**Product:** six-rotor, battery-electric cargo drone (hexacopter)

**Who needs it and why**
- A start-up that supplies mountain huts and remote work sites. Its first craft must be with crews this season.
- Crews fly one crate at a time to places where nobody is trained to receive it.

**Goals and targets**
- Payload: 30 kg, in crates up to 270 mm wide, 260 mm long and 250 mm high.
- Flight: 13 minutes of hover with full payload.
- One person loads the crate while the craft stands on the ground.
- The load is released in hover, by remote. A loss of power must never release it.
- The cargo stays held at three times its weight.
- Loaded landings at 0.5 m/s leave no damage.

**Size and handling**
- Flies from a clear circle 3.3 m across.
- Stows on 1.4 × 1.4 m of van floor, less than 1 m tall.
- Two people carry it: at most 36 kg without batteries.

**Environment and service**
- Outdoors, in dust and light rain.
- Crews replace a broken arm, blade or leg on site with hand tools.
- Batteries are swapped between flights and charged on the buyer's 52 V (14-cell) chargers.

**Volume and cost**
- 60 a year.
- A middle-priced working machine: cost matters, but not ahead of holding the load.

**Maker**
- A small drone builder with machining, sheet-metal, welding, printing and electronics benches, and the usual outside suppliers of castings, mouldings, forgings, extrusions, composites, springs, coatings and standard parts.

## Design

**What the craft has to lift**

I budget 27.5 kg for the craft, 18 kg for batteries and 30 kg of cargo: 75.5 kg. Structure is sized at 80 kg, since brackets and fasteners tend to grow.

**1. Six discs inside a 3.3 m circle**
- Rotors stand 1,000 mm from the centre, so neighbours are also 1,000 mm apart. A blade radius of 465 mm leaves 70 mm between discs and makes the craft 2,930 mm across.
- Hover takes about 10.5 kW. Propellers of 381 mm radius would need 10.5 × 465/381 = 12.8 kW. With 80% of 3,108 Wh usable, that gives 11.7 minutes, which is too short.
- Each rotor needs 5 N m in hover and 9 N m for its full 240 N. The direct-drive motor is rated at 6 and peaks at 9. Six rotors lift 1,440 N, 1.83 times the weight at 80 kg.
- Two 6002 bearings carry each shaft, to which 240 N of thrust is a light load.

**2. Arms that fold down**
- Folded sideways, an arm would lie across its neighbour: from joint to lamp it is 643 mm long, and the next joint is only 450 mm away. So the arms hang.
- The joint is 450 mm out and the arm plane 720 mm up, which leaves the lamp 44 mm above the floor. With the joint at 400 mm, the lamp would reach 6 mm into it.
- The hinge pin lies 33 mm under the tube's axis. Thrust, 240 N × 0.55 m = 132 N m, presses the faces together above the pin with at least 1.9 kN, since they reach no more than 70 mm above it. The sprung latch on top only carries the arm's weight on the ground.
- Tubes are stock carbon, 40 × 36 mm. Fold halves are 7075.

**3. Blades that fold too**
- Folded rotors hang about 580 mm apart, but their discs are 930 mm across. Fixed blades would clash, reach the ground or stand out beyond the 1.4 m of van floor.
- Each blade turns on a 10 mm shoulder bolt, held in the hub below and a 4 mm plate above. At 4,200 rpm a blade pulls with about 5 kN: 17 MPa across its 34 × 13 mm eye, beside the 12 mm bore.

**4. A hub that passes arm bending across**
- At the clamps an arm brings 240 N × 0.82 m = 197 N m. Two 3 mm 7075 plates, 59 mm apart between their middles, take it as a pair of 3.3 kN forces.
- Split 6061 clamps grip each root sleeve. One screw keys it against turning.

**5. Cargo in at the nose, out at the bottom**
- Packs hang under the hub and the box under the packs. The rear latch takes up room, so a full-size crate, set in the middle, sits 12 to 49 mm ahead of the hub's centre; the rotors trim that out, 15 N m at most.
- The shut doors stand 200 mm above the ground, so a 250 mm crate cannot be loaded from below. It slides through a nose hatch 306 mm wide and 280 mm high, over a sill level with the ramped door bars.
- One wide door would be over 330 mm deep on a hinge 203 mm up, and would strike the ground at landing. Two doors hang 37 mm clear.
- A crate resting against the hatch's sheet would reach 4.5 mm over the sill, and could hang there when the doors open. An 8 mm stop inside the hatch holds every crate 3.5 mm clear. A bar alone would twist the 1.5 mm sheet outward, so the stop is an L: its upright leads the push to the hatch's latch and upper pad. Pushed with 0.3 g, 88 N, it gives about 2.4 mm by estimate.

**6. Hooks that the load cannot open**
- The crate lies on two bars beside the doors' seam, so the hooks carry nearly all of it. Because a failure drops the cargo, I size them at 5 g: 1,470 N, or 735 N each. A full-size crate pushed forward to the hatch's stop puts 64% on the nose hook, which then reaches 735 N at 3.9 g.
- The rear hook's face is concentric with its pivot. The nose hook is a flat tongue loaded along its pivot. Neither load turns its hook, and the servos only swing them aside.
- The nose hook slides on PTFE. With all 294 N on it, the pad's edge takes 294 × 40/30.5 = 386 N; at a friction of 0.1 that needs 1.2 N m of the servo's rated 3.
- A folded bulkhead keeps the cargo off the rear latch.

**7. Plain legs**
- Legs are 25 × 2.5 mm 6061 tube. Standing at 80 kg, each carries 196 N at 258 mm from its socket: 56 MPa in bending.
- Legs from both sides meet end to end in one socket, so their moments cancel there and stay out of the plate.

**8. Power and leads**
- Hover draws 10,500/52 = 202 A, from two 14-cell packs in parallel on 2 mm copper busbars.
- Packs slide out to the rear. Each keeps its own leads, so nothing hangs in the bay's mouth.
- Folding takes some 55 mm of lead, a little over 33 × π/2 = 52. Coils in the inner tube give 70 mm. A sleeve carries the leads across the joint between bell-mouthed acetal liners.
- Two converters each feed one half of the power board. Either half alone runs the flight controller.

**Making 60 a year**
- Hub plates: laser-cut 7075, kept flat. The M5 and M6 holes are drilled, to remove the melted edge.
- Box and bay: laser-cut 5052, folded with an inside radius equal to the thickness, riveted.
- Hatch stop: laser-cut from 8 mm 6061 plate, then drilled and tapped.
- Clamps, fold halves, motor mounts, sockets, propeller hubs: milled. Most inside corners are 3.2 mm or more, for 6 and 8 mm cutters.
- Sleeves, shafts, liners: turned. Motor bases and bells are turned, then milled.
- Canopy: ASA vacuum-formed over one raised tool, with drafted sides.
- Lamp domes, 360 a year: injection-moulded, parted at the rim.
- Latch hood: printed nylon, with no tool to pay for.
- Bought: blades, tubes, motor kits, controllers, packs, servos, hinges, bearings.

**Assembly and service**
1. Bond sleeves and fold halves to the tubes with the liners trapped between; fit pins and latches.
2. Build the motors, screw them to their mounts, and clamp the pods on dowels that set the rotors upright.
3. Lay the arms in the lower clamps, key them, and tighten the upper clamps.
4. Fit busbars, electronics and covers, then leg sockets, skids and bay; close the upper plate.
5. Hang the finished box on eight M5 screws. Fit mast and canopy, then propellers and packs.

To change an arm, the crew removes the canopy, unplugs the arm, slackens two pinch bolts through holes in the upper plate and takes out the key screw. Two shoulder bolts free a rotor's blades, and four bolts free a skid.

**Check against the brief**
- 30 kg payload: thrust is 1.83 times the weight at 80 kg by calculation; to be tested. No sum here allows for thin mountain air, so the huts' height must be asked of the buyer, and thrust and hover time worked out for it.
- Crate 270 × 260 × 250 mm: met. The opening is 306 × 280 mm and about 297 mm of length is clear inside.
- 13 minutes: to be tested. 2,486 Wh gives 14.2 minutes at 75.5 kg but only 13.0 at 80 kg. The count by pieces below comes to those 80 kg, with nothing to spare: the craft must get lighter or the packs larger.
- Loading by one person from the ground: not met. 30 kg has to be lifted onto a sill 225 mm up. That is over the usual 25 kg limit for one person, so each craft must be delivered with a ramp up to the sill. Still to be worked out are its hold on the sill, its way over the latch hood, which reaches 41 mm further out, and how hard a crate may be pushed before the empty craft slides back; then it must be tried with a full crate. The model doesn't have this ramp.
- Release in hover: to be tested. Both hooks must open, and the crate must miss the sill, from which the hatch's stop holds it 3.5 mm clear. A crate that hangs there could fall on someone later, so no craft may fly cargo until narrow crates, pushed against the stop, have dropped freely.
- Held without power: met at rest by the hooks' geometry; to be tested under vibration.
- Held at 3 g: to be proof-loaded. The bay's roof flanges are the weakest link, with first local yield estimated at 4.8 g.
- Landing at 0.5 m/s: to be tested. The legs have no dampers and may bend above about 0.75 m/s.
- 3.3 m circle: the craft fits, at 2.93 m, but has only 185 mm a side for drift. A plain GNSS receiver like its own can be a metre or more out, so it needs finer positioning, then a test in wind.
- Stowed size: met, 1,222 × 1,140 mm and 868 mm tall, with the foam blade holders on.
- 36 kg without batteries: budget 27.5 kg, but a count by pieces comes nearer 32 kg. To be weighed.
- Dust and light rain: to be tested. The box is open on top ahead of the bay and behind it, so rain can blow onto the cargo and, through the lead's slot in the bulkhead's roof, reach the rear latch; it needs covers there.
- Repair on site: to be tested. Arms and blades come off as above, but a skid's nuts are inside the hub, the rear ones close under the battery links. If a spanner can't hold them, the lower plate needs captive nuts.
- Battery swap: met, by hand; two straps and four plugs free both packs.
- 52 V chargers: the 14 cells match. Whether the chargers take the packs' 10.3 mm plugs must be asked of the buyer.
- Cost: not costed; parts and labour must be priced for 60 a year.
- With crews this season: not shown. Suppliers' delivery times and the time for the tests above must be laid out first.

**Trade-offs I accept**
- Full thrust uses all of the motor's peak torque, and flight after losing a rotor is unproven. Before crews get the craft, it must land under control on a tether, fully loaded, with any one motor stopped; if it can't, it needs more rotors, which cost weight and hover time, so the 36 kg and the 13 minutes must then be worked out again.
- The crate rests on bars only 31 mm wide together, and their ramps hold its nose end about 10 mm higher, so it needs packing at its sides. This stays open: the packing isn't in the model yet, and must be drawn so that it can't jam the drop.
- Arms must be lowered by hand, and the doors are shut by hand after each drop.
- The blade holders must come off before flight.

design.py (build123d, millimetres) builds the pieces and their assembly, and ends with product, the parts list, where each made piece names the folder of its shop programs. Its other words: bodies: what moves as one, the first standing still; joins: how the copies of a body hold; joints: a tree, each at 0 in the pose drawn; stops: copies that meet at the end of a range; springs: their two ends; cables: drawn only; order: each copy with the way it comes from, and how far; show: about six seconds of the product at work; slings: cloth or cord fast to two bodies; bends: pressed aside as the other moves; yearly: how many are made in a year; spec: the ratings, loads, sizes and flows of such a product; drives: what moves each axis; tools: tool points with their payload; balances: it walks, flies, swims or balances. Part 1 of 4:

FILE: design.py
"""Cargo hexacopter for 30 kg: six arms that fold down, direct-drive pods with folding propellers, and a drop box with two doors."""
import math
from functools import cache

from build123d import *


# ---------------------------------------------------------------- layout
ARMS, ARM_STEP = 6, 60
ARM_Z = 720                                     # arm plane above the floor
FOLD_X, MOTOR_X = 450, 1000                     # stations along an arm
HOLDER_X = (660, 660, 630, 625, 665, 685)       # the blade holders are pushed on by hand
TUBE_D, TUBE_BORE, SOCKET_D = 40, 36, 40.3      # sockets leave a bond line of 0.15; the arms are bonded in a jig
CLEAR = {2: 2.4, 3: 3.4, 4: 4.5, 5: 5.5, 6: 6.6}
PITCH = {2: 0.4, 3: 0.5, 4: 0.7, 5: 0.8, 6: 1.0, 7: 0.75, 8: 1.25, 16: 1.0}
CLINCH_M3_HOLE, CLINCH_M4_HOLE, CLINCH_M5_HOLE, STANDOFF_M4_HOLE = 4.2, 5.4, 6.4, 7.1
LEAD, PRESS = 0.5, 0.04                         # lead-in chamfers; interference of bushes, plugs and the motor shaft

# ---------------------------------------------------------------- hub
HUB_IN, PLATE_T = 28, 3                         # half the room between the plates
HUB_OUT = HUB_IN + PLATE_T
HUB_FLAT, NOSE_X, NOSE_W, NOSE_R = 182, 200, 48, 7
CLAMP_BACK, CLAMP_STEP, CLAMP_BACK_W, CLAMP_GAP, CLAMP_BORE = 164, 174, 37, 0.3, 46
CLAMP_BOLTS = [(x, y) for x in (170, 190) for y in (-31, 31)]
PINCH_BOLTS, PINCH_SEAT, PINCH_WELL_D = [(180, -31), (180, 31)], 14, 9
KEY_X, KEY_HOLE = 182, 5.2                      # a screw from below keys the sleeve against turning and pulling out
CLAMP_SLOT = (186, 41.5, 23, 8)                 # lightening slot: x, y, length, width
CLAMP_LAND, CLAMP_SPINE, CLAMP_POCKET_Y, CLAMP_ROOF = 7, 5, 24.5, 2.5  # pocketed beside a spine, the bed grips the sleeve on a land at each end
SLEEVE_END, SLEEVE_FLARE_D, SLEEVE_TIP_D, SLEEVE_LIP_D = 256, 56, 42.8, 34
INNER_TUBE = (170, 440)
OUTER_TUBE = (460, 1060)
COVER_OUT, COVER_T, COVER_W, TAB_Y, TAB_W, TAB_PLAY, TAB_LEAD = 179, 2, 93, 26, 16, 0.25, 1.5
UPPER_TAB_PLAY, DRAIN_R, DRAIN_D = 0.8, 166, 4
SPACER_R, SPACER_D, SPACER_THREAD = 135, 12, 14
OPENING_FLAT, PLATE_WINDOW_R, PLATE_WINDOW = 115, 156, (84, 24)  # the upper plate's opening, and its lightening windows between the arms
GROMMET_Y, GROMMET_SLOT = 162, (56, 20)
PACK_LEAD_D, DATA_LEAD_D, LATCH_LEAD_D, LATCH_LEAD_X = 10.5, 3, 4, 11
INLET_X, INLET_Y = (12, 36), -163               # the packs' sockets look down from the lower plate, clear of the packs' way
INLET_D, INLET_HOLE, INLET_H, INLET_FLANGE, INLET_THREAD = 16, 16.2, 22, 3, 11  # panel socket M16 x 1 with an M5 terminal
CANOPY_SCREW_X, STANDOFF_H = 186, 10
BUTTON_Z, BUTTON_D, BUTTON_HOLE = 14, 7, 7.2
COVER_PORT, COVER_PORT_D = (8, -18), 8          # a blanked way for an accessory's lead

# ---------------------------------------------------------------- canopy
GASKET_T, GASKET_W = 5, 10                      # squeezed by a third; it also shuts the slots of the covers
CANOPY_T, CANOPY_RIM, CANOPY_LEDGE, CANOPY_TOP, CANOPY_CROWN_R, CANOPY_DRAFT = 2, 34.4, 40, 77, 900, 0.5
APRON_CORNER = (178, 44)
APRON_ROWS = [(40, 1), (44, 0.84), (53, 0.6)]   # height, share of the rim's size
# Right half of the crest from nose to tail; its flank is a curve through the second to fifth points.
CREST_FOOT = [(42, 175), (102, 120), (122, 38), (118, -56), (90, -152), (42, -174)]
CREST_HEAD = [(30, 128), (76, 92), (102, 30), (100, -44), (78, -110), (36, -112)]
CREST_HEAD_Z = 80

# ---------------------------------------------------------------- fold joint, from its parting face
FOLD_L, FOLD_COLLAR_L, FOLD_COLLAR_D, FOLD_AF, FOLD_FLOOR, FOLD_WAY_D = 54, 6, 44, 46, 9, 30
FOLD_SPIGOT_D, FOLD_SPIGOT_H, FOLD_WAY_LEAD, FOLD_SCREW_X = 36, 2, 1, 43
LINER_BORE, LINER_MOUTH, HARNESS_D = 25, 2, 14  # a bell-mouthed liner in each half, and the sleeve that the leads cross in
LINER_FLANGE_D, LINER_FLANGE, LINER_PLAY = 39.8, 1, 0.1  # the bonded tube traps the flange on the socket's floor
HINGE_Z, HINGE_PIN_D, BUSH_D, BUSH_FLANGE_D, BUSH_L = -33, 8, 10, 15, 6.5
LUG_BACK, LUG_REACH, TONGUE_W, FORK_GAP, FORK_W, FOLD_RANGE = 14, 9, 14, 16.2, 30, 90
LATCH_X, CATCH_X, LATCH_Z, LATCH_PIN_D, DOWEL_SEAT_D = -7, 20, 31, 5, 4.98
LATCH_REST, LATCH_WEDGE, LATCH_DRAW = 4, 6, 2   # degrees that the free hook sinks, slope of its face, and its room to sink on the pin
POCKET_AT, POCKET_R, BARB_ANGLE, BARB_Z = (27.8, -2.9), 2.6, 57, -5.8  # the safety pocket under the wedge, from the latch's pivot, and the barb that closes it
CHEEK_W, CHEEK_TOP, CATCH_BACK, LATCH_W, LATCH_GAP, LATCH_RANGE = 22, 37, 26, 12, 12.4, 18
LATCH_TAIL, SPRING_X, SPRING_SEAT_D, SPRING_FOOT, SPRING_HEAD = -24, -18.5, 7, 22, 35
SPRING_D, SPRING_WIRE, SPRING_COILS, SPRING_FREE = 6, 0.7, 6, 16

# ---------------------------------------------------------------- pod, from the tube's axis under the motor
SPLIT, DECK_Z = 0.4, 26
SADDLE = (-55, 35)
RIB_X, RIB_Y, RIB_OUT, VALLEY_Y = (-49, -23, 3, 29), 26, 31, 24
CASE, CASE_NOSE = (-204, -76), -61              # its nose slopes down to the motor at 45 degrees
CASE_W, CASE_UNDER, CASE_TOP, CASE_WALL, CASE_END, CASE_FLOOR = 50, 15, 44, 2.5, 7, 22
CASE_WEB = CASE_UNDER - SPLIT                   # a 45 degree web blends the case into the saddle
GUTTER_W, CASE_SKIN, CASE_NOTCH_W = 9, 2, 25    # the case is sunk on both sides of the tube, and its ends are thinned between the lid's screws
HOLLOW_X, HOLLOW_WALL, HOLLOW_SPINE, KEEL_HOLLOW_Z = (-42, 22.5), 2, 10, -22  # saddle and cap are hollow between the lands that their screws draw onto the tube
STRAP_W, STRAP_R, STRAP_EAR = 12, 22.5, 9.4
FIN_OUT, FIN_R, FIN_X, FIN_PITCH, FINS = 27.5, 3.2, -181, 8, 14
WIRE_HOLE_X, WIRE_HOLE = -185, (24, 14)         # passes an XT90 plug
POD_KEY_X, POD_KEY_L, POD_KEY_HOLE = 22, 10, 5.1  # a dowel in the tube sets the rotor upright
CHANNEL, CHANNEL_W, CHANNEL_TOP, WINDOW_X = (-94, -36), 16, 24.6, -53
LID_T, LID_CHAMFER, PORT_X, PORT_SLOT = 3, 2, -176, (22, 9)
LID_POCKET_X, LID_POCKET_W, LID_POCKET_H = (-158, -84), 42, 1.5
LID_SCREWS = [(x, y) for x in (CASE[0] + CASE_END / 2, CASE[1] - CASE_END / 2) for y in (-17, 17)]
CAP_EAR, CAP_KEEL_W, CAP_KEEL_Z, CAP_CHAMFER, CAP_WINDOW = 14, 38, 30, 7, (74, 20)
CAP_SCREWS = [(x, y) for x in (RIB_X[0], RIB_X[-1]) for y in (-RIB_Y, RIB_Y)]
STRAP_SCREWS = [(CASE[0] + STRAP_W / 2, y) for y in (-RIB_Y, RIB_Y)]
BASE_PCD, BASE_SCREW_SEAT, PILOT_H, PILOT_BORE = 50, 21.5, 4.8, 26

# ---------------------------------------------------------------- motor, from the deck
BASE_D, BASE_RIM, BASE_WALL, BASE_FLOOR, BASE_CHAMFER = 120, 18.5, 2, 3, 3
BASE_PAD_D, BASE_PAD, BASE_SHOULDER_D, BASE_TOP, BASE_LIP_D = 9, 10, 44, 39.5, 28
BASE_WINDOWS, WINDOW_IN, WINDOW_OUT, SPOKE_W = 6, 32, 55, 6
BEARING_ID, BEARING_OD, BEARING_W, BEARING_Z, BEARING_SEAT_D = 15, 32, 9, (5, 28.5), 31.98  # 6002 C3, pressed into an N7 seat with retaining compound, which holds it when the aluminium is hot
PRELOAD_T = 1                                   # a wave washer under the bell takes up the end play
STATOR_D, STATOR_BORE, STATOR_Z, STATOR_H, SLOTS, POLES = 108, 40, 20.5, 18, 36, 42
AIR_GAP, RING_ID, RING_OD, RING_Z = 0.5, 115, 119, (19.5, 42)
BELL_D, BELL_UNDER, BELL_EDGE, BELL_TOP, BELL_HUB_D, BELL_HUB_Z, BELL_NOSE_D = 122, 46.5, 48.5, 50, 40, 40.5, 20
BELL_SKIRT_ID, VENTS, VENT_W = 110, 12, 20
SHAFT_END, SHAFT_HEAD_D, SHAFT_HEAD_H = 2, 20, 4
SHAFT_BORE, SHAFT_BORE_L = 9, 44                # hollow from below, so that no rain runs through it
CLIP_D, CLIP_T, CLIP_GROOVE = 14.3, 1, 1.1      # DIN 471 15 x 1

# ---------------------------------------------------------------- propeller, from the bell's top
PIVOT_Y, PROP_PCD, PROP_W, PROP_END_R, PROP_BOSS = 37, 31, 32, 13, 19
PROP_FOOT, ROOT_T, ROOT_D, WASHER_T, WAVE_T, PROP_PLATE_T = 12, 13, 34, 1, 0.9, 4  # the solid eye bears the blade's 5 kN at 4,200 rpm with 17 MPa across its bore
PROP_GAP = ROOT_T + 2 * WASHER_T + WAVE_T       # a soft wave washer gives the pivot its light friction
BOLT_D, BOLT_SHOULDER, BOLT_M, BOLT_THREAD, ROOT_BORE, WAVE_OD = 10, 25, 8, 6, 12, 20
BLADE_Z = PROP_FOOT + WASHER_T + ROOT_T / 2
BLADE_EDGE, BLADE_OUT, BLADE_RANGE = 0.9, 90, (198, 181)  # a blade is parked at 0, flies at 90 and swings on until its leading or its trailing edge meets the hub
# Span from the pivot, width, pitch angle, thickness, rise, lead. Rise and lead lay the shank along the pull of thrust and spin, so that it is hardly bent.
BLADE_ROWS = [(4, 26, 0, 12, -0.2, -2), (16, 30, 1, 12.2, -0.2, -3), (34, 38, 8, 11, 0.8, -4), (60, 54, 15.5, 9, 1.6, -4), (95, 69, 17.5, 8.3, 2.6, -3), (130, 74, 16, 7.8, 3.6, -2),
              (180, 70, 13.5, 7, 4.9, -1), (235, 62, 11, 6, 6.2, 0), (290, 54, 9, 5, 7.3, 0), (340, 46, 7.5, 4.1, 8.2, 0), (380, 38, 6.5, 3.2, 8.8, 0), (408, 30, 6, 2.5, 9.2, 0),
              (428, 18, 5.5, 1.8, 9.5, 0)]
# Share of the width and of the thickness.
BLADE_SHAPE = [(0, 0), (0.02, 1.35), (0.26, 1.4), (0.52, 0.25), (1, 0)]
HOLDER_T, HOLDER_W, HOLDER_TOP, HOLDER_HIP, HOLDER_FOOT, HOLDER_TOE = 20, 164, 128, 15, -60, (28, 60)
HOLDER_GRIP_D, HOLDER_THROAT, HOLDER_TURN, HOLDER_EDGE_R = 38, 32, 180, 4
HOLDER_OFF, HOLDER_END = FOLD_X + FOLD_L + HOLDER_T / 2, MOTOR_X + CASE[0] - HOLDER_T / 2  # against the fold joint, free of the blades, and against the pod
SLOT_Z, SLOT_L, SLOT_H, SLIT_W, SLIT_H, SLIT_PITCH, SLITS = 103, 64, 7, 2, 16, 10, 7

# ---------------------------------------------------------------- lamp, from the tube's end
LAMP_D, LAMP_SKIRT, LAMP_WEB, LAMP_FACE, LAMP_SPIGOT_D, LAMP_WAY_D = 45, 24, 3, 9, 40.7, 6  # the lamp breathes through its cable way into the tube
ORING_Z, ORING_ROOT_D, ORING_GROOVE, LAMP_SCREW_X = 6, 38.5, 2, 11
DOME_WALL, DOME_SKIRT, DOME_H, DOME_FLUTES, DOME_BOSS_D, DOME_WELL_D = 2, 16, 33, 16, 9, 6.2
LAMP_BOARD_D, BOARD_T, LAMP_BOARD_HOLE, LAMP_PLUG_AT = 38, 2, 5, (1, -7.3)

# ---------------------------------------------------------------- landing gear
SKID_D, SKID_WALL, SKID_R, SKID_START = 25, 2.5, 70, 8  # at 80 kg they stand at 56 MPa and spring back from a landing at 0.75 m/s; the craft lands at 0.5
LEG_H, LEG_W, LEG_L, LEG_BORE, LEG_CHAMFER = 31, 31, 184, 25.2, 5
LEG_Z = ARM_Z - HUB_OUT - LEG_H / 2
LEG_BOLT_X = (-54, -24, 24, 54)                 # well inside the mouths, where the bending is least
KNEE = (148, SPACER_R, LEG_Z)
HEEL = (350, 365, SKID_D / 2)
BRACE_D, BRACE_WALL, BRACE_R, BRACE_Z, BRACE_KNEE = 16, 1.5, 48, 340, (218, 190)

# ---------------------------------------------------------------- battery bay and box, from the top of the box
BOX_Z = 505
BAY_H = ARM_Z - HUB_OUT - BOX_Z
BAY_X, BAY_Y, BAY_T, BAY_POST, BAY_ROOF, BAY_FOOT, BAY_SILL, FLOOR_Y = 136, 118, 2, 156, 104, 5, 28, 113
BAY_WASHER_D, BAY_WASHER_T = 22, 2              # large washers spread the hanging load over the roof's flanges
BAY_RIVET_Y, BAY_RIVET_Z, POST_RIVET_X, POST_RIVET_Z = (-102, 102), 15, 148, (20, 160)
FRONT_WINDOW = (230, 110)
BOX_BOLT_Y, BOX_BOLT_Z = (-80, -50, 50, 80), 18  # the box hangs on two pairs of screws in each side of the bay, in shear
MAT_T, MAT_W, PACK, PACK_X, STRAP_X = 5, 218, (128, 226, 136), 65.5, 28.5
GLAND_X, GLAND_Z, GLAND_D, GLAND_L = 16, 24, 14, 12  # each pack carries its own two leads
PACK_BUTTON_Z, PACK_BUTTON_D, PACK_BUTTON_M, PACK_BUTTON_L = 118, 18, 16, 8
PLUG_D, PLUG_REACH, PLUG_GRIP_D, PLUG_L = 10.3, 12, 20, 28
HANDLE_Z, HANDLE_W, HANDLE_T, HANDLE_OUT = (6, 102), 16, 8, 34
BOX_X, BOX_Y, BOX_H, BOX_T, BOX_LAP = 170, 185, 299, 1.5, 20
RAIL_T, RAIL_L, RAIL_DROP, RAIL_LAP = 2.5, 326, 23, 188
CORNER_RIVET_Y, CORNER_RIVET_Z = 173, (-20, -102, -184, -266)
RAIL_RIVET_Y, RAIL_RIVET_Z, RAIL_RIVET_D, HINGE_RIVET_Y = (-140, 0, 140), -14, 4, (-135, -45, 45, 135)
RIVET_D, RIVET_HOLE = 3, 3.1
DOOR_AXIS = (168, -302)                         # x and z of a door's hinge
KNUCKLE_D, KNUCKLE_L, KNUCKLES, LEAF_T, LEAF_W, LEAF_RIVET, HINGE_WIRE = 5, 16, 20, 1, 20, 13, 2.5
DOOR_T, DOOR_NEAR, DOOR_SEAM, DOOR_NOSE, DOOR_OPEN, DOOR_RANGE = 2, 3, 2, 179.5, 80, 100
BAR_W, BAR_H, BAR_LOW, BAR_POST, BAR_SCREW_Y = 12, 30, 12, 16, (-135, -45, 45, 135)
BAR_INSET = 1.5                                 # from the door's edge, so that the posts pass each other as the doors swing
BAR_ENDS, BAR_RAMP = (-168.5, 171.5), (60, 150)  # it ends inside both walls, and rises to the sill at the nose
KEEPER_Y, KEEPER_T, KEEPER_H, KEEPER_TOE = -177.7, 4, 17, 5  # the bar's rear end reaches under the hook and rises behind it
ROLLER_D, ROLLER_W, ROLLER_UP, ROLLER_SHANK, ROLLER_STUD = 12, 8, (24, 15), 5, 11  # cam follower CF4; its height at the rear and at the nose
CHECK_Y, CHECK_W, CHECK_T, CHECK_X, CHECK_OUT, CHECK_BEND = -135, 20, 3, 80, 70, 60  # a rubber check strap catches each door
CHECK_EYE, CHECK_HOLE, CHECK_FLANGE = 10, 6, (14, 1)  # its ends lie on flanged sleeves, so that the screws draw up on metal

# ---------------------------------------------------------------- nose wall and loading hatch
NOSE_T, SILL_UP, SILL_L, SILL_OUT, APRON_L, APRON_DROP = 2.5, 22, 270, 18, 120, 26
HATCH_OPENING, HATCH_X, HATCH_GAP, HATCH_RANGE = 306, (-165, 167), 2, 134  # passes a crate 300 wide and 250 high
HATCH_KNUCKLES, HATCH_PAD_X, HATCH_PAD_Z = 17, -158.5, (-30, -255)
CAM_X, CAM_D, CAM_REACH, CAM_T, CAM_TURN = -135, 16, 28, 3, 90
STOP_X, STOP_Z, STOP_W, STOP_T = (-120, 144), (-277, -25), (14, 16), 8  # the cargo's stop inside the hatch; widths of its upright and its bar
STOP_SCREWS = [(-113, -36), (-113, -152), (-113, -269), (60, -269), (136, -269)]  # their heads miss the skid when the hatch is open

# ---------------------------------------------------------------- rear door latch, from its pivot inside the wall
HOOK_IN, HOOK_OUT, HOOK_BACK, HOOK_T, HOOK_HUB_R, HOOK_HEEL, HOOK_RANGE = 41, 50, 58, 5, 9, -83, 60
HOOK_FACE, HOOK_TIP, HOOK_LEAD = 21, 38, 7.5    # degrees where its face ends and its tip; the ramp between them draws the doors up
HOOK_PIN_R, HOOK_PIN_HOLE, HOOK_SHOULDER, HOOK_THREAD = (12, 22), 4.2, 6, 6
HOOK_PLAY, SWITCH_TRAVEL = 0.8, 3               # under the rollers of doors that are pushed home; at the tip of the switch's lever
BRACKET_T, BRACKET_BOSS, BRACKET_POST = 6, 6.7, 32.5
BRACKET_W, BRACKET_Y = 64, (-27, 49)
BRACKET_SCREWS = [(-24, 36), (24, 36), (24, 0)]
SERVO, SERVO_AXIS, SERVO_HOLES = (20, 40, 38), 10, (10, 48)  # standard servo: case, shaft off centre, hole pattern
SERVO_SCREWS = [(x * SERVO_HOLES[0] / 2, SERVO_AXIS + y * SERVO_HOLES[1] / 2) for x in (-1, 1) for y in (-1, 1)]
SWITCH_SCREWS = [(15, -21), (24.5, -21)]
GUARD_POSTS, GUARD_POST_L = [(0, -22.5), (0, 43)], 55  # they tie the bracket to the guard
GUARD_T, GUARD_UP, GUARD_FOOT, GUARD_BEND, GUARD_GAP = 1.2, (16, 110), 26, 55, 0.5  # its foot and knee above the doors; the foot's flange; the roof's bend
GUARD_SCREW_UP, GUARD_EAR_UP = (58, 96), (46, 106)

# ---------------------------------------------------------------- nose door latch, from its upright pivot outside the wall
TONGUE_OUT, TONGUE_R, TONGUE_TAIL, TONGUE_PINS, TONGUE_RANGE, TONGUE_SLOT = 31, 43.5, -22, -47, 85, (-32, 29)
TONGUE_NOSE, TONGUE_LEAD, TONGUE_BEVEL, SHIM_T = (17, 105), 4, 20, 0.8  # its leading edge, by distance and bearing from the pivot; the bevel there draws the doors up
SLIDE_T, SLIDE_R, NOSE_BOSS_D = 1, TONGUE_OUT - 0.5, 10  # the PTFE pad under the hook ends short of the wall
NOSE_BRACKET_X, NOSE_BRACKET_BACK, NOSE_RIB, NOSE_NOTCH = (-40, 28), 12, 8, ((-26, -6), -19)
NOSE_SCREWS, HOOD_SCREWS = [(x, -15.5) for x in (-32, -6, 20)], [(-34, -6), (14, -6)]
HOOD_X, HOOD_BACK, HOOD_Z, HOOD_WALL, HOOD_SEAT, HOOD_LEAD_Z = (-48, 31), 28, (-50, 13.5), 2, 3, -32
TIE_RISE, TIE_RUN_Z, TIE_DROP, TIE_PITCH = 4, -45, (20, -110), 90  # the latch leads, out of the cargo's way
TIE_BAY, TIE_RAIL, TIE_SIDE, TIE_SILL_UP = ((122, 140), 90), (155, 60), (150, -150), 8

# ---------------------------------------------------------------- electrics but for the mast and whips
BUS_R, BUS_T, BUS_POST_R, BUS_POSTS, BUS_PASS_D = 52, 2, 32, (15, 30), 14
LUG_X, LUG_Y, LUG_T, LUG_L, FEED_T = (10, 25), 68.5, 2.5, 23, 1  # bolted cable lugs: the packs' at the rear, the converters' at the front
BUS_EAR, BUS_SLIT = [(3, 40), (3, 76, 3), (33, 76, 3), (33, 70), (19, 46)], (10, 5, 2)  # slits beside each solder land keep the iron's heat there: length, offset, width
STACK = [(x, y) for x in (-62, 62) for y in (-36, 36)]
STACK_POST, POST_STUD, POST_THREAD, TRAY_T, BOARD = 40, 10, 8, 2, (138, 86)
DAMPER_H, DAMPER_FOOT_D, DAMPER_D, DAMPER_WALL, DAMPER_STUD, DAMPER_BUSH = 15, 9, 14, 1, 8, 5  # four of 1 N/mm under 0.2 kg of controller and steel tray: 22 Hz
INLETS, RADIO_PLUG_AT, SIGNAL_PLUG_AT, AVIONICS_PLUGS = [(50, -17), (-50, -17)], (8, -27), (0, -37), [(-30, 36), (30, 36)]
LATCH_PLUGS = [(x, BOARD[1] / 2) for x in (LATCH_LEAD_X, -LATCH_LEAD_X)]
THROTTLE_PLUGS = [((side * x, side * y), heading + turn) for side, turn in ((1, 0), (-1, 180))  # mouth and heading, arm by arm
                  for x, y, heading in ((BOARD[0] / 2, 0, 0), (47, BOARD[1] / 2, 90), (-47, BOARD[1] / 2, 90))]
MODULE_R, MODULE, MODULE_GAPS, UNIT_SCREW, UNIT_THREAD = 103, (34, 56, 16), (0, 2, 3), 15, 5  # two converters and the radio
SENSOR_AT, SENSOR, SENSOR_EYE_D, SENSOR_EYE_Z = (17.5, -108), (40, 14, 52), 30, 34
MAST_R, MAST_D, MAST, PUCK_D, PUCK_Z = 187, 6, (4, 130), 62, (134, 148)
MAST_ENTRY_Z, PUCK_LEAD_R = 102, 24             # the receiver's lead loops from under its rim into the mast
FOOT_W, FOOT_Z, FOOT_OUT, FOOT_SCREW, MAST_WAY_Z = 24, (-10, 26), 194, (8, 16), -1
WHIP_X, WHIP_L, WHIP_HOLE = 365, 85, 6.4

UP, DOWN, OUT, IN, LEFT, RIGHT = (0, 0, 1), (0, 0, -1), (1, 0, 0), (-1, 0, 0), (0, 1, 0), (0, -1, 0)
ON, UNDER = (Align.CENTER, Align.CENTER, Align.MIN), (Align.CENTER, Align.CENTER, Align.MAX)
CUT = Mode.SUBTRACT


# ================================================================ sketching helpers
def polar(r, degrees):
    return r * math.cos(math.radians(degrees)), r * math.sin(math.radians(degrees))


def turned(point, degrees):
    """A point turned about z; whatever follows x and y stays."""
    c, s = polar(1, degrees)
    return point[0] * c - point[1] * s, point[0] * s + point[1] * c, *point[2:]


def circle_of(r, count, first=0):
    return [polar(r, first + 360 * k / count) for k in range(count)]


def level(points, z):
    return [(x, y, z) for x, y in points]


def both_sides(half):
    """An outline from its half at +v."""
    return half + [(p[0], -p[1], *p[2:]) for p in reversed(half)]


def profile(points, plane=Plane.XY):
    """A closed outline. (u, v) is a corner, (u, v, r) a rounded corner and (u, v, "arc") the middle of an arc."""
    spots, nodes = [Vector(p[0], p[1]) for p in points], []
    for k, (p, here) in enumerate(zip(points, spots)):
        if len(p) == 2 or p[2] == "arc":
            nodes.append((here, len(p) == 3))
            continue
        back, ahead = (spots[k - 1] - here).normalized(), (spots[(k + 1) % len(spots)] - here).normalized()
        half = math.acos(back.dot(ahead)) / 2
        run, sink = p[2] / math.tan(half), p[2] / math.sin(half) - p[2]
        nodes += [(here + back * run, False), (here + (back + ahead).normalized() * sink, True), (here + ahead * run, False)]
    with BuildSketch(plane) as sketch:
        with BuildLine():
            for k, (here, middle) in enumerate(nodes):
                ahead, ahead_middle = nodes[(k + 1) % len(nodes)]
                if middle:
                    ThreePointArc(nodes[k - 1][0], here, ahead)
                elif not ahead_middle and (ahead - here).length > 1e-6:
                    Line(here, ahead)
        make_face()
    return sketch.sketch


def block(xs, ys, zs, r=0, mode=Mode.ADD):
    """A box between the given limits, its upright edges rounded by r."""
    corners = [(xs[0], ys[0]), (xs[1], ys[0]), (xs[1], ys[1]), (xs[0], ys[1])]
    extrude(profile([(*c, r) if r else c for c in corners], Plane.XY.offset(zs[0])), zs[1] - zs[0], dir=UP, mode=mode)


def span(width, middle=0):
    return middle - width / 2, middle + width / 2


def at(point, way=DOWN):
    """The place of a screw or a drill at point, heading that way."""
    return Plane(point, z_dir=-Vector(way)).location


def holes(d, depth, points, way=DOWN, point=False, lead=0):
    """Holes from the points; a blind one ends in the 140 degree point of its drill."""
    places = [at(p, way) for p in points]
    with Locations(*places):
        Cylinder(d / 2, depth, align=UNDER, mode=CUT)
        if lead:
            Cone(d / 2, d / 2 + lead, lead, align=UNDER, mode=CUT)
    if point:
        with Locations(*[p * Pos(0, 0, -depth) for p in places]):
            Cone(0, d / 2, d / 2 * math.tan(math.radians(20)), align=UNDER, mode=CUT)


def tapped(m, depth, points, way=DOWN):
    """Blind threads, drilled three pitches deeper."""
    holes(m - PITCH[m], depth + 3 * PITCH[m], points, way, point=True)
    holes(m, depth, points, way)


def flange(a, b, out, up, t, reach, angle=90):
    """A bend of inside radius t along the sheet's edge a to b (on its inner face), and its flange, reach past that face."""
    a, b, out, up = Vector(a), Vector(b), Vector(out), Vector(up)
    on_bend = lambda r, degrees: Vector(0, t) + Vector(polar(r, degrees - 90))
    leg = Vector(polar(1, angle)) * ((reach - on_bend(t, angle).Y) / polar(1, angle)[1])
    inner, outer = ([(p.X, p.Y) for p in (on_bend(r, 0), on_bend(r, angle / 2), on_bend(r, angle), on_bend(r, angle) + leg)] for r in (t, 2 * t))
    bend = [inner[0], (*inner[1], "arc"), *inner[2:], *outer[:1:-1], (*outer[1], "arc"), outer[0]]
    extrude(profile(bend, Plane(a, x_dir=out, z_dir=out.cross(up))), (b - a).length, dir=(b - a).normalized())


def spun(section):
    """Revolves a half section of (r, z) points about z."""
    revolve(profile(section, Plane.XZ), Axis.Z)


def ring(outer, bore, z0, z1):
    spun([(bore / 2, z0), (outer / 2, z0), (outer / 2, z1), (bore / 2, z1)])


def bent_tube(points, d, wall, r):
    with BuildLine() as path:
        FilletPolyline(*points, radius=r)
    with BuildSketch(Plane(points[0], z_dir=Vector(points[1]) - Vector(points[0]))) as section:
        Circle(d / 2)
        Circle(d / 2 - wall, mode=CUT)
    sweep(section.sketch, path.wire())


ARM_ANGLES = [ARM_STEP * k for k in range(ARMS)]
GAP_ANGLES = [a + ARM_STEP / 2 for a in ARM_ANGLES]
SPACERS = [polar(SPACER_R, a) for a in GAP_ANGLES]
BAY_BOLTS = [p for p in SPACERS if abs(p[0]) > 1]
CLAMP_HOLES, PINCH_HOLES = ([turned(p, a) for a in ARM_ANGLES for p in points] for points in (CLAMP_BOLTS, PINCH_BOLTS))
LEG_BOLTS = [(x, y) for y in (-SPACER_R, SPACER_R) for x in LEG_BOLT_X]
CANOPY_SCREWS, KEY_SCREWS = circle_of(CANOPY_SCREW_X, ARMS), circle_of(KEY_X, ARMS)
MINUS_POSTS, PLUS_POSTS = circle_of(BUS_POST_R, 3, 90), circle_of(BUS_POST_R, 3, 30)
BASE_SCREWS, PROP_SCREWS = circle_of(BASE_PCD / 2, 4, 45), circle_of(PROP_PCD / 2, 4, 45)
PIVOTS = [(0, PIVOT_Y), (0, -PIVOT_Y)]
LAMP_SCREWS = [(-LAMP_SCREW_X, 0), (LAMP_SCREW_X, 0)]
UNIT_SCREWS = [turned((MODULE_R, y), GAP_ANGLES[k]) for k in MODULE_GAPS for y in (-UNIT_SCREW, UNIT_SCREW)] + [(SENSOR_AT[0] + x, SENSOR_AT[1]) for x in (-UNIT_SCREW, UNIT_SCREW)]
PACK_INLETS = [(pole * x, INLET_Y) for pole in (-1, 1) for x in INLET_X]  # minus and plus


# ================================================================ hub
def hub_outline(inset=0, z=0):
    """The hexagon with a nose over each root clamp."""
    c, s = polar(1, ARM_STEP / 2)
    w = NOSE_W - inset
    nose = both_sides([((HUB_FLAT - inset - w * s) / c, -w, 2 + inset), (NOSE_X - inset, -w, max(NOSE_R - inset, 2))])
    return profile([turned(p, a) for a in ARM_ANGLES for p in nose], Plane.XY.offset(z))


def hub_plate(play):
    """What both plates share: outline, clamp and spacer holes, and slots for the covers' tabs."""
    extrude(hub_outline(), PLATE_T, dir=UP)
    holes(CLEAR[5], PLATE_T, level(CLAMP_HOLES, PLATE_T))
    holes(CLEAR[6], PLATE_T, level(SPACERS, PLATE_T))
    with Locations(*[Rot(0, 0, a) * Pos(COVER_OUT - COVER_T / 2, y) for a in GAP_ANGLES for y in (-TAB_Y, TAB_Y)]):
        Box(COVER_T + play, TAB_W + play, PLATE_T, align=ON, mode=CUT)


def make_lower_plate():
    with BuildPart() as plate:
        hub_plate(TAB_PLAY)
        holes(CLEAR[3], PLATE_T, level(UNIT_SCREWS, PLATE_T))
        holes(INLET_HOLE, PLATE_T, level(PACK_INLETS, PLATE_T))
        holes(DRAIN_D, PLATE_T, level([polar(DRAIN_R, a) for a in GAP_ANGLES if a % 90], PLATE_T))  # beside the battery bay
        holes(CLEAR[5], PLATE_T, level(LEG_BOLTS + KEY_SCREWS, PLATE_T))
        holes(CLEAR[4], PLATE_T, level(MINUS_POSTS + PLUS_POSTS + STACK, PLATE_T))
        with BuildSketch():
            with Locations((0, GROMMET_Y)):
                SlotOverall(*GROMMET_SLOT)
        extrude(amount=PLATE_T, mode=CUT)
    return plate.part


def make_upper_plate():
    with BuildPart() as plate:
        hub_plate(UPPER_TAB_PLAY)
        holes(STANDOFF_M4_HOLE, PLATE_T, level(CANOPY_SCREWS, PLATE_T))
        holes(CLEAR[5], PLATE_T, level(PINCH_HOLES, PLATE_T))  # for the key, to change an arm
        with BuildSketch() as opening:
            RegularPolygon(OPENING_FLAT, ARMS, major_radius=False)
            fillet(opening.vertices(), 20)
            with PolarLocations(PLATE_WINDOW_R, ARMS, ARM_STEP / 2):
                SlotOverall(*PLATE_WINDOW, rotation=90)
        extrude(amount=PLATE_T, mode=CUT)
    return plate.part


CLAMP_POCKETS = [((CLAMP_BACK + CLAMP_LAND - NOSE_X, -CLAMP_LAND), sorted((way * CLAMP_SPINE, way * CLAMP_POCKET_Y))) for way in (-1, 1)]


def root_clamp(upper):
    """Half a clamp, from the axis of its bore at the nose."""
    half = [(CLAMP_BACK, CLAMP_BACK_W, 5), (CLAMP_STEP, NOSE_W, 5), (NOSE_X, NOSE_W, NOSE_R)]
    x, y, length, width = CLAMP_SLOT
    with BuildPart() as clamp:
        extrude(profile([(u - NOSE_X, v, r) for u, v, r in both_sides(half)], Plane.XY.offset(CLAMP_GAP)), HUB_IN - CLAMP_GAP, dir=UP)
        holes(CLAMP_BORE, NOSE_X - CLAMP_BACK, [(0, 0, 0)], IN)
        for xs, ys in CLAMP_POCKETS:
            block(xs, ys, (0, HUB_IN - CLAMP_ROOF), 4.2, CUT)
        tapped(5, 12, [(u - NOSE_X, v, HUB_IN) for u, v in CLAMP_BOLTS])
        pinch = [(u - NOSE_X, v) for u, v in PINCH_BOLTS]
        if upper:
            holes(CLEAR[5], HUB_IN, level(pinch, HUB_IN))
            holes(PINCH_WELL_D, HUB_IN - PINCH_SEAT, level(pinch, HUB_IN))
        else:
            tapped(5, 18, level(pinch, CLAMP_GAP), UP)
            holes(5, HUB_IN, [(KEY_X - NOSE_X, 0, HUB_IN)])
        with BuildSketch():
            with Locations((x - NOSE_X, y), (x - NOSE_X, -y)):
                SlotOverall(length, width)
        extrude(amount=HUB_IN, mode=CUT)
    return clamp.part


def make_upper_clamp():
    return root_clamp(upper=True)


def make_lower_clamp():
    return root_clamp(upper=False)


SLEEVE_BACK, SLEEVE_TIP, SLEEVE_FLOOR = CLAMP_BACK - NOSE_X, SLEEVE_END - NOSE_X, INNER_TUBE[0] - NOSE_X
SLEEVE_SPIGOT = [(CLAMP_BORE / 2 - LEAD, SLEEVE_BACK), (CLAMP_BORE / 2, SLEEVE_BACK + LEAD), (CLAMP_BORE / 2, 0), (SLEEVE_FLARE_D / 2, 0)]
SLEEVE_FLARE = [(SLEEVE_FLARE_D / 2, 1), (23.4, SLEEVE_TIP / 2, "arc"), (SLEEVE_TIP_D / 2, SLEEVE_TIP)]
SLEEVE_BORE = [(SOCKET_D / 2 + 0.3, SLEEVE_TIP), (SOCKET_D / 2, SLEEVE_TIP - 0.3), (SOCKET_D / 2, SLEEVE_FLOOR), (SLEEVE_LIP_D / 2, SLEEVE_FLOOR), (SLEEVE_LIP_D / 2, SLEEVE_BACK)]


def make_root_sleeve():
    with BuildPart() as sleeve:
        spun(SLEEVE_SPIGOT + SLEEVE_FLARE + SLEEVE_BORE)
        holes(KEY_HOLE, CLAMP_BORE / 2, [(0, 0, KEY_X - NOSE_X)], OUT)
    return sleeve.part


def make_hub_spacer():
    with BuildPart() as spacer:
        Cylinder(SPACER_D / 2, 2 * HUB_IN)
        chamfer(spacer.edges().filter_by(GeomType.CIRCLE), LEAD)
        tapped(6, SPACER_THREAD, [(0, 0, HUB_IN)])
        tapped(6, SPACER_THREAD, [(0, 0, -HUB_IN)], UP)
    return spacer.part


def side_cover(*bores):
    """Lies flat: x along the hub's side, y up."""
    with BuildPart() as cover:
        with BuildSketch() as outline:
            Rectangle(COVER_W, 2 * HUB_IN - TAB_PLAY)
            with Locations((-TAB_Y, 0), (TAB_Y, 0)):
                Rectangle(TAB_W, 2 * HUB_OUT - TAB_PLAY)
            chamfer([v for v in outline.vertices() if abs(v.Y) > HUB_IN], TAB_LEAD)
        extrude(amount=COVER_T)
        for d, points in bores:
            holes(d, COVER_T, level(points, COVER_T))
    return cover.part


FOOT_SCREWS = [(-FOOT_SCREW[0], FOOT_SCREW[1]), FOOT_SCREW]


def make_side_cover():
    return side_cover((COVER_PORT_D, [COVER_PORT]))


def make_rear_cover():
    return side_cover((BUTTON_HOLE, [(0, BUTTON_Z)]))


def make_mast_cover():
    return side_cover((CLINCH_M3_HOLE, FOOT_SCREWS), (MAST_D, [(0, MAST_WAY_Z)]))


def make_mast_foot():
    """Stands on its cover, in the cover's axes."""
    depth, bore_z = FOOT_OUT - COVER_OUT, MAST_R - COVER_OUT
    with BuildPart() as foot:
        block(span(FOOT_W), FOOT_Z, (0, depth), 4)
        holes(MAST_D + 0.1, FOOT_Z[1] - MAST[0], [(0, FOOT_Z[1], bore_z)], RIGHT, lead=LEAD)
        holes(MAST_D - 1.5, FOOT_Z[1] + 2, [(0, FOOT_Z[1], bore_z)], RIGHT, point=True)
        holes(MAST_D, bore_z + 2, [(0, MAST_WAY_Z, 0)], UP, point=True)
        holes(CLEAR[3], depth, level(FOOT_SCREWS, depth))
    return foot.part


def crest_outline(half, z, wall):
    """The steep flanks draw in further for the wall than nose and tail do."""
    right = [(x * (1 - 0.62 * wall / math.hypot(x, y)), y * (1 - 0.35 * wall / math.hypot(x, y))) for x, y in half]
    left = [(-x, y) for x, y in right]
    with BuildSketch(Plane.XY.offset(z)) as outline:
        with BuildLine():
            Polyline(left[1], left[0], right[0], right[1])
            Spline(*right[1:5])
            Polyline(right[4], right[5], left[5], left[4])
            Spline(*left[4:0:-1])
        make_face()
    return outline.sketch


@cache
def canopy_body(wall=0, below=0):
    """The canopy's outside, or with wall the room under it; below carries its skirt on downward."""
    rim = [turned(p, a) for a in ARM_ANGLES for p in ((APRON_CORNER[0], -APRON_CORNER[1]), APRON_CORNER)]
    lean = CANOPY_DRAFT / (CANOPY_LEDGE - CANOPY_RIM)
    with BuildPart() as skirt:
        loft([hub_outline(wall + lean * (z - CANOPY_RIM), z) for z in (CANOPY_RIM - below, CANOPY_LEDGE - wall)], ruled=True)
        if not wall:
            fillet(skirt.edges().group_by(Axis.Z)[-1], CANOPY_T + 1.2)
    with BuildPart() as body:
        loft([crest_outline(CREST_FOOT, CANOPY_LEDGE - wall, wall), crest_outline(CREST_HEAD, CREST_HEAD_Z - wall, wall)], ruled=True)
        with Locations((0, 0, CANOPY_TOP - CANOPY_CROWN_R)):
            Sphere(CANOPY_CROWN_R - 0.88 * wall, rotation=(90, 0, 0), mode=Mode.INTERSECT)
        loft([profile([(x * share, y * share) for x, y in rim], Plane.XY.offset(z - wall)) for z, share in APRON_ROWS])
        add(skirt.part)
    return body.part


def make_canopy():
    with BuildPart() as canopy:
        add(canopy_body())
        add(canopy_body(CANOPY_T, 1), mode=CUT)
        holes(CLEAR[4], CANOPY_T, level(CANOPY_SCREWS, CANOPY_LEDGE))
    return canopy.part


def make_canopy_gasket():
    with BuildPart() as gasket:
        extrude(hub_outline(), GASKET_T, dir=UP)
        extrude(hub_outline(GASKET_W), GASKET_T, dir=UP, mode=CUT)
        holes(10.5, GASKET_T, level(CANOPY_SCREWS + [p for p in CLAMP_HOLES if math.hypot(*p) > CANOPY_SCREW_X], GASKET_T))
    return gasket.part


# ================================================================ fold joint
FOLD_FLAT, FOLD_FACET = FOLD_AF / 2, FOLD_AF / 2 * math.tan(math.pi / 8)


def fold_half(side, lug_w, cheek_back):
    """The faceted sleeve on that side (-1 inner, 1 outer) of the parting face, with the blanks of its hinge lug and latch cheeks."""
    diagonal, body_l = FOLD_FLAT + FOLD_FACET, FOLD_L - FOLD_COLLAR_L
    waist = [(FOLD_FLAT, -FOLD_FACET), (FOLD_FLAT, FOLD_FACET)]
    plain_top, plain_foot = [(FOLD_FACET, FOLD_FLAT)], [(FOLD_FACET, -FOLD_FLAT)]
    cheek = [(CHEEK_W / 2, diagonal - CHEEK_W / 2, 4.2), (CHEEK_W / 2, CHEEK_TOP)]
    root = [(lug_w / 2, lug_w / 2 - diagonal, 4.2)] if lug_w / 2 > FOLD_FACET else [(lug_w / 2, -FOLD_FLAT, 2.5)] + plain_foot
    lug = [(lug_w / 2, HINGE_Z - LUG_REACH)] + root
    for half, length in ((plain_foot + waist + plain_top, body_l), (plain_foot + waist + cheek, cheek_back), (lug + waist + plain_top, LUG_BACK)):
        extrude(profile(half + [(-p[0], *p[1:]) for p in reversed(half)], Plane.YZ), length, dir=(side, 0, 0))
    with Locations(at((0, 0, 0), (side, 0, 0))):
        Cylinder(FOLD_COLLAR_D / 2, FOLD_L, align=UNDER)
    across = Plane.XZ.offset(-lug_w / 2)
    eye = [(0, 8), (-3.5, 8), (-8.5, 4), (-8.5, -LUG_REACH, 8.4), (0, -LUG_REACH)]
    extrude(profile([(side * p[0], HINGE_Z + p[1], *p[2:]) for p in eye], across), lug_w, dir=RIGHT)
    slope = [(LUG_REACH, -LUG_REACH), (LUG_BACK, -4), (LUG_BACK, -LUG_REACH)]
    extrude(profile([(side * u, HINGE_Z + v) for u, v in slope], across), lug_w, dir=RIGHT, mode=CUT)
    corner = [(cheek_back - 4, CHEEK_TOP), (cheek_back, CHEEK_TOP - 4), (cheek_back, CHEEK_TOP)]
    extrude(profile([(side * u, v) for u, v in corner], Plane.XZ), CHEEK_W, both=True, mode=CUT)
    block(span(2 * FOLD_L), span(LATCH_GAP), (FOLD_FLAT, CHEEK_TOP), mode=CUT)
    holes(SOCKET_D, FOLD_L - FOLD_FLOOR, [(side * FOLD_L, 0, 0)], (-side, 0, 0), lead=LEAD)
    holes(3, FOLD_AF, [(side * FOLD_SCREW_X, FOLD_FLAT, 0)], RIGHT)


def make_inner_fold():
    with BuildPart() as half:
        fold_half(-1, FORK_W, LUG_BACK)
        slot = both_sides([(-FOLD_FLAT, FORK_GAP / 2, 2.6), (HINGE_Z - 2 * LUG_REACH, FORK_GAP / 2)])  # its back wall stops the folded arm
        extrude(profile([(p[1], p[0], *p[2:]) for p in slot], Plane.YZ.offset(-LUG_REACH)), 2 * LUG_REACH, dir=OUT, mode=CUT)
        holes(FOLD_SPIGOT_D + 0.4, FOLD_SPIGOT_H + 0.5, [(0, 0, 0)], IN)
        holes(FOLD_WAY_D, FOLD_FLOOR, [(-FOLD_SPIGOT_H - 0.5, 0, 0)], IN, lead=FOLD_WAY_LEAD)
        holes(HINGE_PIN_D, FORK_W, [(0, FORK_W / 2, HINGE_Z)], RIGHT, lead=0.3)
        holes(DOWEL_SEAT_D, CHEEK_W, [(LATCH_X, CHEEK_W / 2, LATCH_Z)], RIGHT, lead=0.3)
        holes(SPRING_SEAT_D, FOLD_FLAT - SPRING_FOOT, [(SPRING_X, 0, FOLD_FLAT)])
    return half.part


def make_outer_fold():
    with BuildPart() as half:
        fold_half(1, TONGUE_W, CATCH_BACK)
        with Locations(at((0, 0, 0), IN)):
            Cylinder(FOLD_SPIGOT_D / 2, FOLD_SPIGOT_H, align=UNDER)
        holes(FOLD_WAY_D, FOLD_FLOOR + FOLD_SPIGOT_H, [(-FOLD_SPIGOT_H, 0, 0)], OUT, lead=FOLD_WAY_LEAD)
        holes(BUSH_D, TONGUE_W, [(0, TONGUE_W / 2, HINGE_Z)], RIGHT, lead=0.3)
        holes(DOWEL_SEAT_D, CHEEK_W, [(CATCH_X, CHEEK_W / 2, LATCH_Z)], RIGHT, lead=0.3)
    return half.part


PIN_R, PIN_GROOVE, PIN_END = (HINGE_PIN_D - 0.04) / 2, -FORK_W - 0.3, -FORK_W - 2.8

PIN_SECTION = [(0, 2), (5.5, 2), (6, 1.5), (6, 0), (PIN_R, 0), (PIN_R, PIN_GROOVE), (3, PIN_GROOVE), (3, PIN_GROOVE - 0.75), (PIN_R, PIN_GROOVE - 0.75),
               (PIN_R, PIN_END + LEAD), (PIN_R - LEAD, PIN_END), (0, PIN_END)]  # groove for DIN 6799 6


def make_fold_pin():
    with BuildPart() as pin:
        spun(PIN_SECTION)
    return pin.part


def make_fold_latch():
    """From its pivot. The upper part of the hook's face is a self-locking wedge that draws the joint tight.
    Should it slip, the pin falls into the pocket below, whose barb the load pulls shut; the barb clears the pin only while the arm is lifted."""
    pin, tail, flat, slope = LATCH_PIN_D / 2, LATCH_TAIL - LATCH_X, FOLD_FLAT - LATCH_Z, math.tan(math.radians(LATCH_WEDGE))
    lying = lambda x, angle: (x, (flat - x * math.sin(math.radians(angle))) / math.cos(math.radians(angle)))  # on the sleeve when the latch is turned so far
    heel, toe = lying(tail, LATCH_RANGE)[1], [lying(x, -LATCH_REST) for x in (3.5, 6.5)]  # the heel stops the thumb; the toe holds the ramp ready while the arm is down
    hook, throat = CATCH_X - LATCH_X + pin * math.hypot(1, slope), pin + LATCH_DRAW
    pocket = lambda degrees: tuple(centre + way for centre, way in zip(POCKET_AT, polar(POCKET_R, degrees)))
    mouth = pocket(LATCH_WEDGE + math.degrees(math.acos((hook - POCKET_AT[0] - POCKET_AT[1] * slope) / math.hypot(1, slope) / POCKET_R)))  # where it cuts the wedge
    face = [(hook - throat * slope, throat, 2.1), mouth, (*pocket(0), "arc"), pocket(-BARB_ANGLE), (pocket(-BARB_ANGLE)[0], BARB_Z)]
    side = [(tail, heel), (-6, heel, 4.2), (-3, -5), *toe, (12, throat, 4.2), *face, (hook + 1.5, BARB_Z), (hook + 8.5, 4), (hook + 8.5, 9.5, 2), (-4, 9.5, 6), (-9, 11, 4), (tail, 11, 2)]
    with BuildPart() as latch:  # a sprung hook
        extrude(profile(side, Plane.XZ), LATCH_W / 2, both=True)
        holes(LATCH_PIN_D + 0.05, LATCH_W, [(0, LATCH_W / 2, 0)], RIGHT)
        holes(SPRING_SEAT_D, SPRING_HEAD - LATCH_Z - heel, [(SPRING_X - LATCH_X, 0, heel)], UP)
    return latch.part


LINER_L = (FOLD_FLOOR + LINER_FLANGE - FOLD_SPIGOT_H - 1, FOLD_FLOOR + LINER_FLANGE + FOLD_SPIGOT_H)  # in the inner half, and through the outer half's spigot


def liner_section(length):
    """From the back of the flange: the outside, the bell mouth and the rounded back of the bore."""
    r, bore, sink = (FOLD_WAY_D - LINER_PLAY) / 2, LINER_BORE / 2, LINER_MOUTH * (1 - 0.5 ** 0.5)
    outside = [(LINER_FLANGE_D / 2, 0), (LINER_FLANGE_D / 2, LINER_FLANGE), (r, LINER_FLANGE), (r, length)]
    mouth, back = ([(bore + LINER_MOUTH, z), (bore + sink, z + way * sink, "arc"), (bore, z + way * LINER_MOUTH)] for z, way in ((length, -1), (0, 1)))
    return outside, mouth, back


def liner(length):
    outside, mouth, back = liner_section(length)
    with BuildPart() as sleeve:
        spun(outside + mouth + back[::-1])
    return sleeve.part


def make_fold_liner():
    return liner(LINER_L[0])


def make_spigot_liner():
    return liner(LINER_L[1])


def make_latch_spring():
    with BuildPart() as spring:
        ring(SPRING_D, SPRING_D - 2 * SPRING_WIRE, 0, SPRING_HEAD - SPRING_FOOT)
    return spring.part


# ================================================================ pod
def ribbed_side():
    """The saddle's and the cap's side at +y, from the first screw rib to the last."""
    side = []
    for a, b in zip(RIB_X, RIB_X[1:]):
        side += [(a + 4, RIB_OUT, 3), (a + 9, VALLEY_Y, 4.2), (b - 9, VALLEY_Y, 4.2), (b - 4, RIB_OUT, 3)]
    return side + [(SADDLE[1], RIB_OUT, 4)]


def hollow_side():
    """The inside of that ribbed wall, from land to land."""
    low, high = VALLEY_Y - HOLLOW_WALL, RIB_OUT - HOLLOW_WALL
    ribs = [p for x in RIB_X[1:-1] for p in ((x - 8, low, 6.2), (x - 3, high, 3.2), (x + 3, high, 3.2), (x + 8, low, 6.2))]
    return [(HOLLOW_X[0], low, 3.2), *ribs, (HOLLOW_X[1], low, 3.2)]


SADDLE_HOLLOWS = [[(x, way * y, r) for x, y, r in hollow_side() + [(x, HOLLOW_SPINE, 3.2) for x in HOLLOW_X[::-1]]] for way in (-1, 1)]
CASE_ROOM = (CASE[0] + CASE_END, CASE[1] - CASE_END)
GUTTERS = [span(GUTTER_W, way * (CASE_W / 2 - CASE_WALL - GUTTER_W / 2)) for way in (-1, 1)]


def tube_bed():
    holes(TUBE_D, SADDLE[1] - CASE[0], [(SADDLE[1], 0, 0)], IN)


def make_motor_mount():
    """The saddle that carries the motor, in one with the finned case of its speed controller."""
    foot = CASE[0] + STRAP_W
    side = [(CASE[0], RIB_OUT, 4), (foot, RIB_OUT, 3), (foot + 4, FIN_OUT, 4.2), (SADDLE[0] - 4, FIN_OUT, 4.2), (SADDLE[0], RIB_OUT, 3)] + ribbed_side()
    with BuildPart() as mount:
        extrude(profile(both_sides(side), Plane.XY.offset(SPLIT)), DECK_Z - SPLIT, dir=UP)
        extrude(profile([(foot, SPLIT), (SADDLE[0], SPLIT), (SADDLE[0] - CASE_WEB, CASE_UNDER), (foot, CASE_UNDER)], Plane.XZ), 2 * RIB_OUT, both=True, mode=CUT)
        holes(2 * FIN_R, DECK_Z, [(FIN_X + FIN_PITCH * k, y * (CASE_W / 2 + FIN_R + 0.1), DECK_Z) for k in range(FINS) for y in (-1, 1)])
        block((CASE[0], CASE_NOSE), span(CASE_W), (DECK_Z, CASE_TOP), 4)
        extrude(profile([(CASE[1], CASE_TOP), (CASE_NOSE, CASE_TOP), (CASE_NOSE, CASE_TOP + CASE[1] - CASE_NOSE)], Plane.XZ), CASE_W, both=True, mode=CUT)
        ring(BEARING_SEAT_D - 0.04, PILOT_BORE, DECK_Z, DECK_Z + PILOT_H)  # centres the motor and backs its lower bearing
        tube_bed()
        for hollow in SADDLE_HOLLOWS:  # the motor's screws seat on their ceiling
            extrude(profile(hollow), BASE_SCREW_SEAT, dir=UP, mode=CUT)
        block(CASE_ROOM, span(CASE_W - 2 * CASE_WALL), (CASE_FLOOR, CASE_TOP), 4.2, CUT)
        block((CASE[0] + CASE_WALL, CASE[1] - CASE_WALL), span(CASE_NOTCH_W), (CASE_FLOOR, CASE_TOP), 4.2, CUT)
        for ys in GUTTERS:
            block(CASE_ROOM, ys, (CASE_UNDER + CASE_SKIN, CASE_FLOOR), 4.2, CUT)
        block(span(WIRE_HOLE[0], WIRE_HOLE_X), span(WIRE_HOLE[1]), (0, CASE_FLOOR), 4.2, CUT)
        block(CHANNEL, span(CHANNEL_W), (0, CHANNEL_TOP), 4.2, CUT)
        block((WINDOW_X, CHANNEL[1]), span(CHANNEL_W), (0, DECK_Z), 4.2, CUT)
        holes(CLEAR[4], DECK_Z, level(BASE_SCREWS, DECK_Z))
        holes(DOWEL_SEAT_D, DECK_Z, [(POD_KEY_X, 0, DECK_Z)], lead=0.3)
        tapped(4, 13, level(CAP_SCREWS + STRAP_SCREWS, SPLIT), UP)
        tapped(3, 7, level(LID_SCREWS, CASE_TOP))
    return mount.part


def make_mount_cap():
    half, keel = CAP_KEEL_W / 2, -CAP_KEEL_Z
    with BuildPart() as cap:
        extrude(profile(both_sides([(SADDLE[0], RIB_OUT, 4)] + ribbed_side()), Plane.XY.offset(-SPLIT)), CAP_EAR - SPLIT, dir=DOWN)
        section = [(half, -CAP_EAR), (half, keel + CAP_CHAMFER), (half - CAP_CHAMFER, keel), (CAP_CHAMFER - half, keel), (-half, keel + CAP_CHAMFER), (-half, -CAP_EAR)]
        extrude(profile(section, Plane.YZ.offset(SADDLE[0])), SADDLE[1] - SADDLE[0], dir=OUT)
        tube_bed()
        extrude(profile(both_sides(hollow_side())), CAP_EAR - HOLLOW_WALL, dir=DOWN, mode=CUT)
        block(HOLLOW_X, span(CAP_KEEL_W - 2 * HOLLOW_WALL), (KEEL_HOLLOW_Z, 0), 4.2, CUT)
        block(span(CAP_WINDOW[0], sum(SADDLE) / 2), span(CAP_WINDOW[1]), (keel, 0), 5, CUT)
        holes(CLEAR[4], CAP_EAR, level(CAP_SCREWS, 0))
    return cap.part


def make_case_strap():
    ear = math.sqrt(STRAP_R ** 2 - (STRAP_EAR + 2) ** 2)
    half = [(RIB_OUT, -SPLIT), (RIB_OUT, -STRAP_EAR), (ear + 1.2, -STRAP_EAR, 2.1), (ear - 0.6, -math.sqrt(STRAP_R ** 2 - (ear - 0.6) ** 2))]
    with BuildPart() as strap:
        outline = half + [(0, -STRAP_R, "arc")] + [(-p[0], *p[1:]) for p in reversed(half)]
        extrude(profile(outline, Plane.YZ), STRAP_W / 2, both=True)
        holes(TUBE_D, STRAP_W, [(STRAP_W / 2, 0, 0)], IN)
        holes(CLEAR[4], STRAP_EAR, [(0, y, 0) for _, y in STRAP_SCREWS])
    return strap.part


def make_case_lid():
    with BuildPart() as lid:
        block(CASE, span(CASE_W), (0, LID_T), 4)
        for y in (-1, 1):
            edge = [(y * CASE_W / 2, LID_T - LID_CHAMFER), (y * CASE_W / 2, LID_T), (y * (CASE_W / 2 - LID_CHAMFER), LID_T)]
            extrude(profile(edge, Plane.YZ.offset(CASE[0])), CASE[1] - CASE[0], dir=OUT, mode=CUT)
        with BuildSketch():
            with Locations((PORT_X, 0)):
                SlotOverall(*PORT_SLOT)
        extrude(amount=LID_T, mode=CUT)
        block(LID_POCKET_X, span(LID_POCKET_W), (0, LID_POCKET_H), 6.2, CUT)
        holes(CLEAR[3], LID_T, level(LID_SCREWS, LID_T))
    return lid.part


# ================================================================ motor
BEARING_TOP = BEARING_Z[1] + BEARING_W
BASE_BORE = [(BASE_LIP_D / 2, BASE_TOP), (BASE_LIP_D / 2, BEARING_TOP), (BEARING_SEAT_D / 2, BEARING_TOP), (BEARING_SEAT_D / 2, LEAD), (BEARING_SEAT_D / 2 + LEAD, 0)]
BASE_SKIRT = [(BASE_D / 2 - BASE_CHAMFER, 0), (BASE_D / 2, BASE_CHAMFER), (BASE_D / 2, BASE_RIM)]
BASE_BOSS = [(BASE_SHOULDER_D / 2, BASE_RIM), (BASE_SHOULDER_D / 2, STATOR_Z), (STATOR_BORE / 2 - 0.02, STATOR_Z), (STATOR_BORE / 2 - 0.02, BASE_TOP - LEAD), (STATOR_BORE / 2 - LEAD, BASE_TOP)]
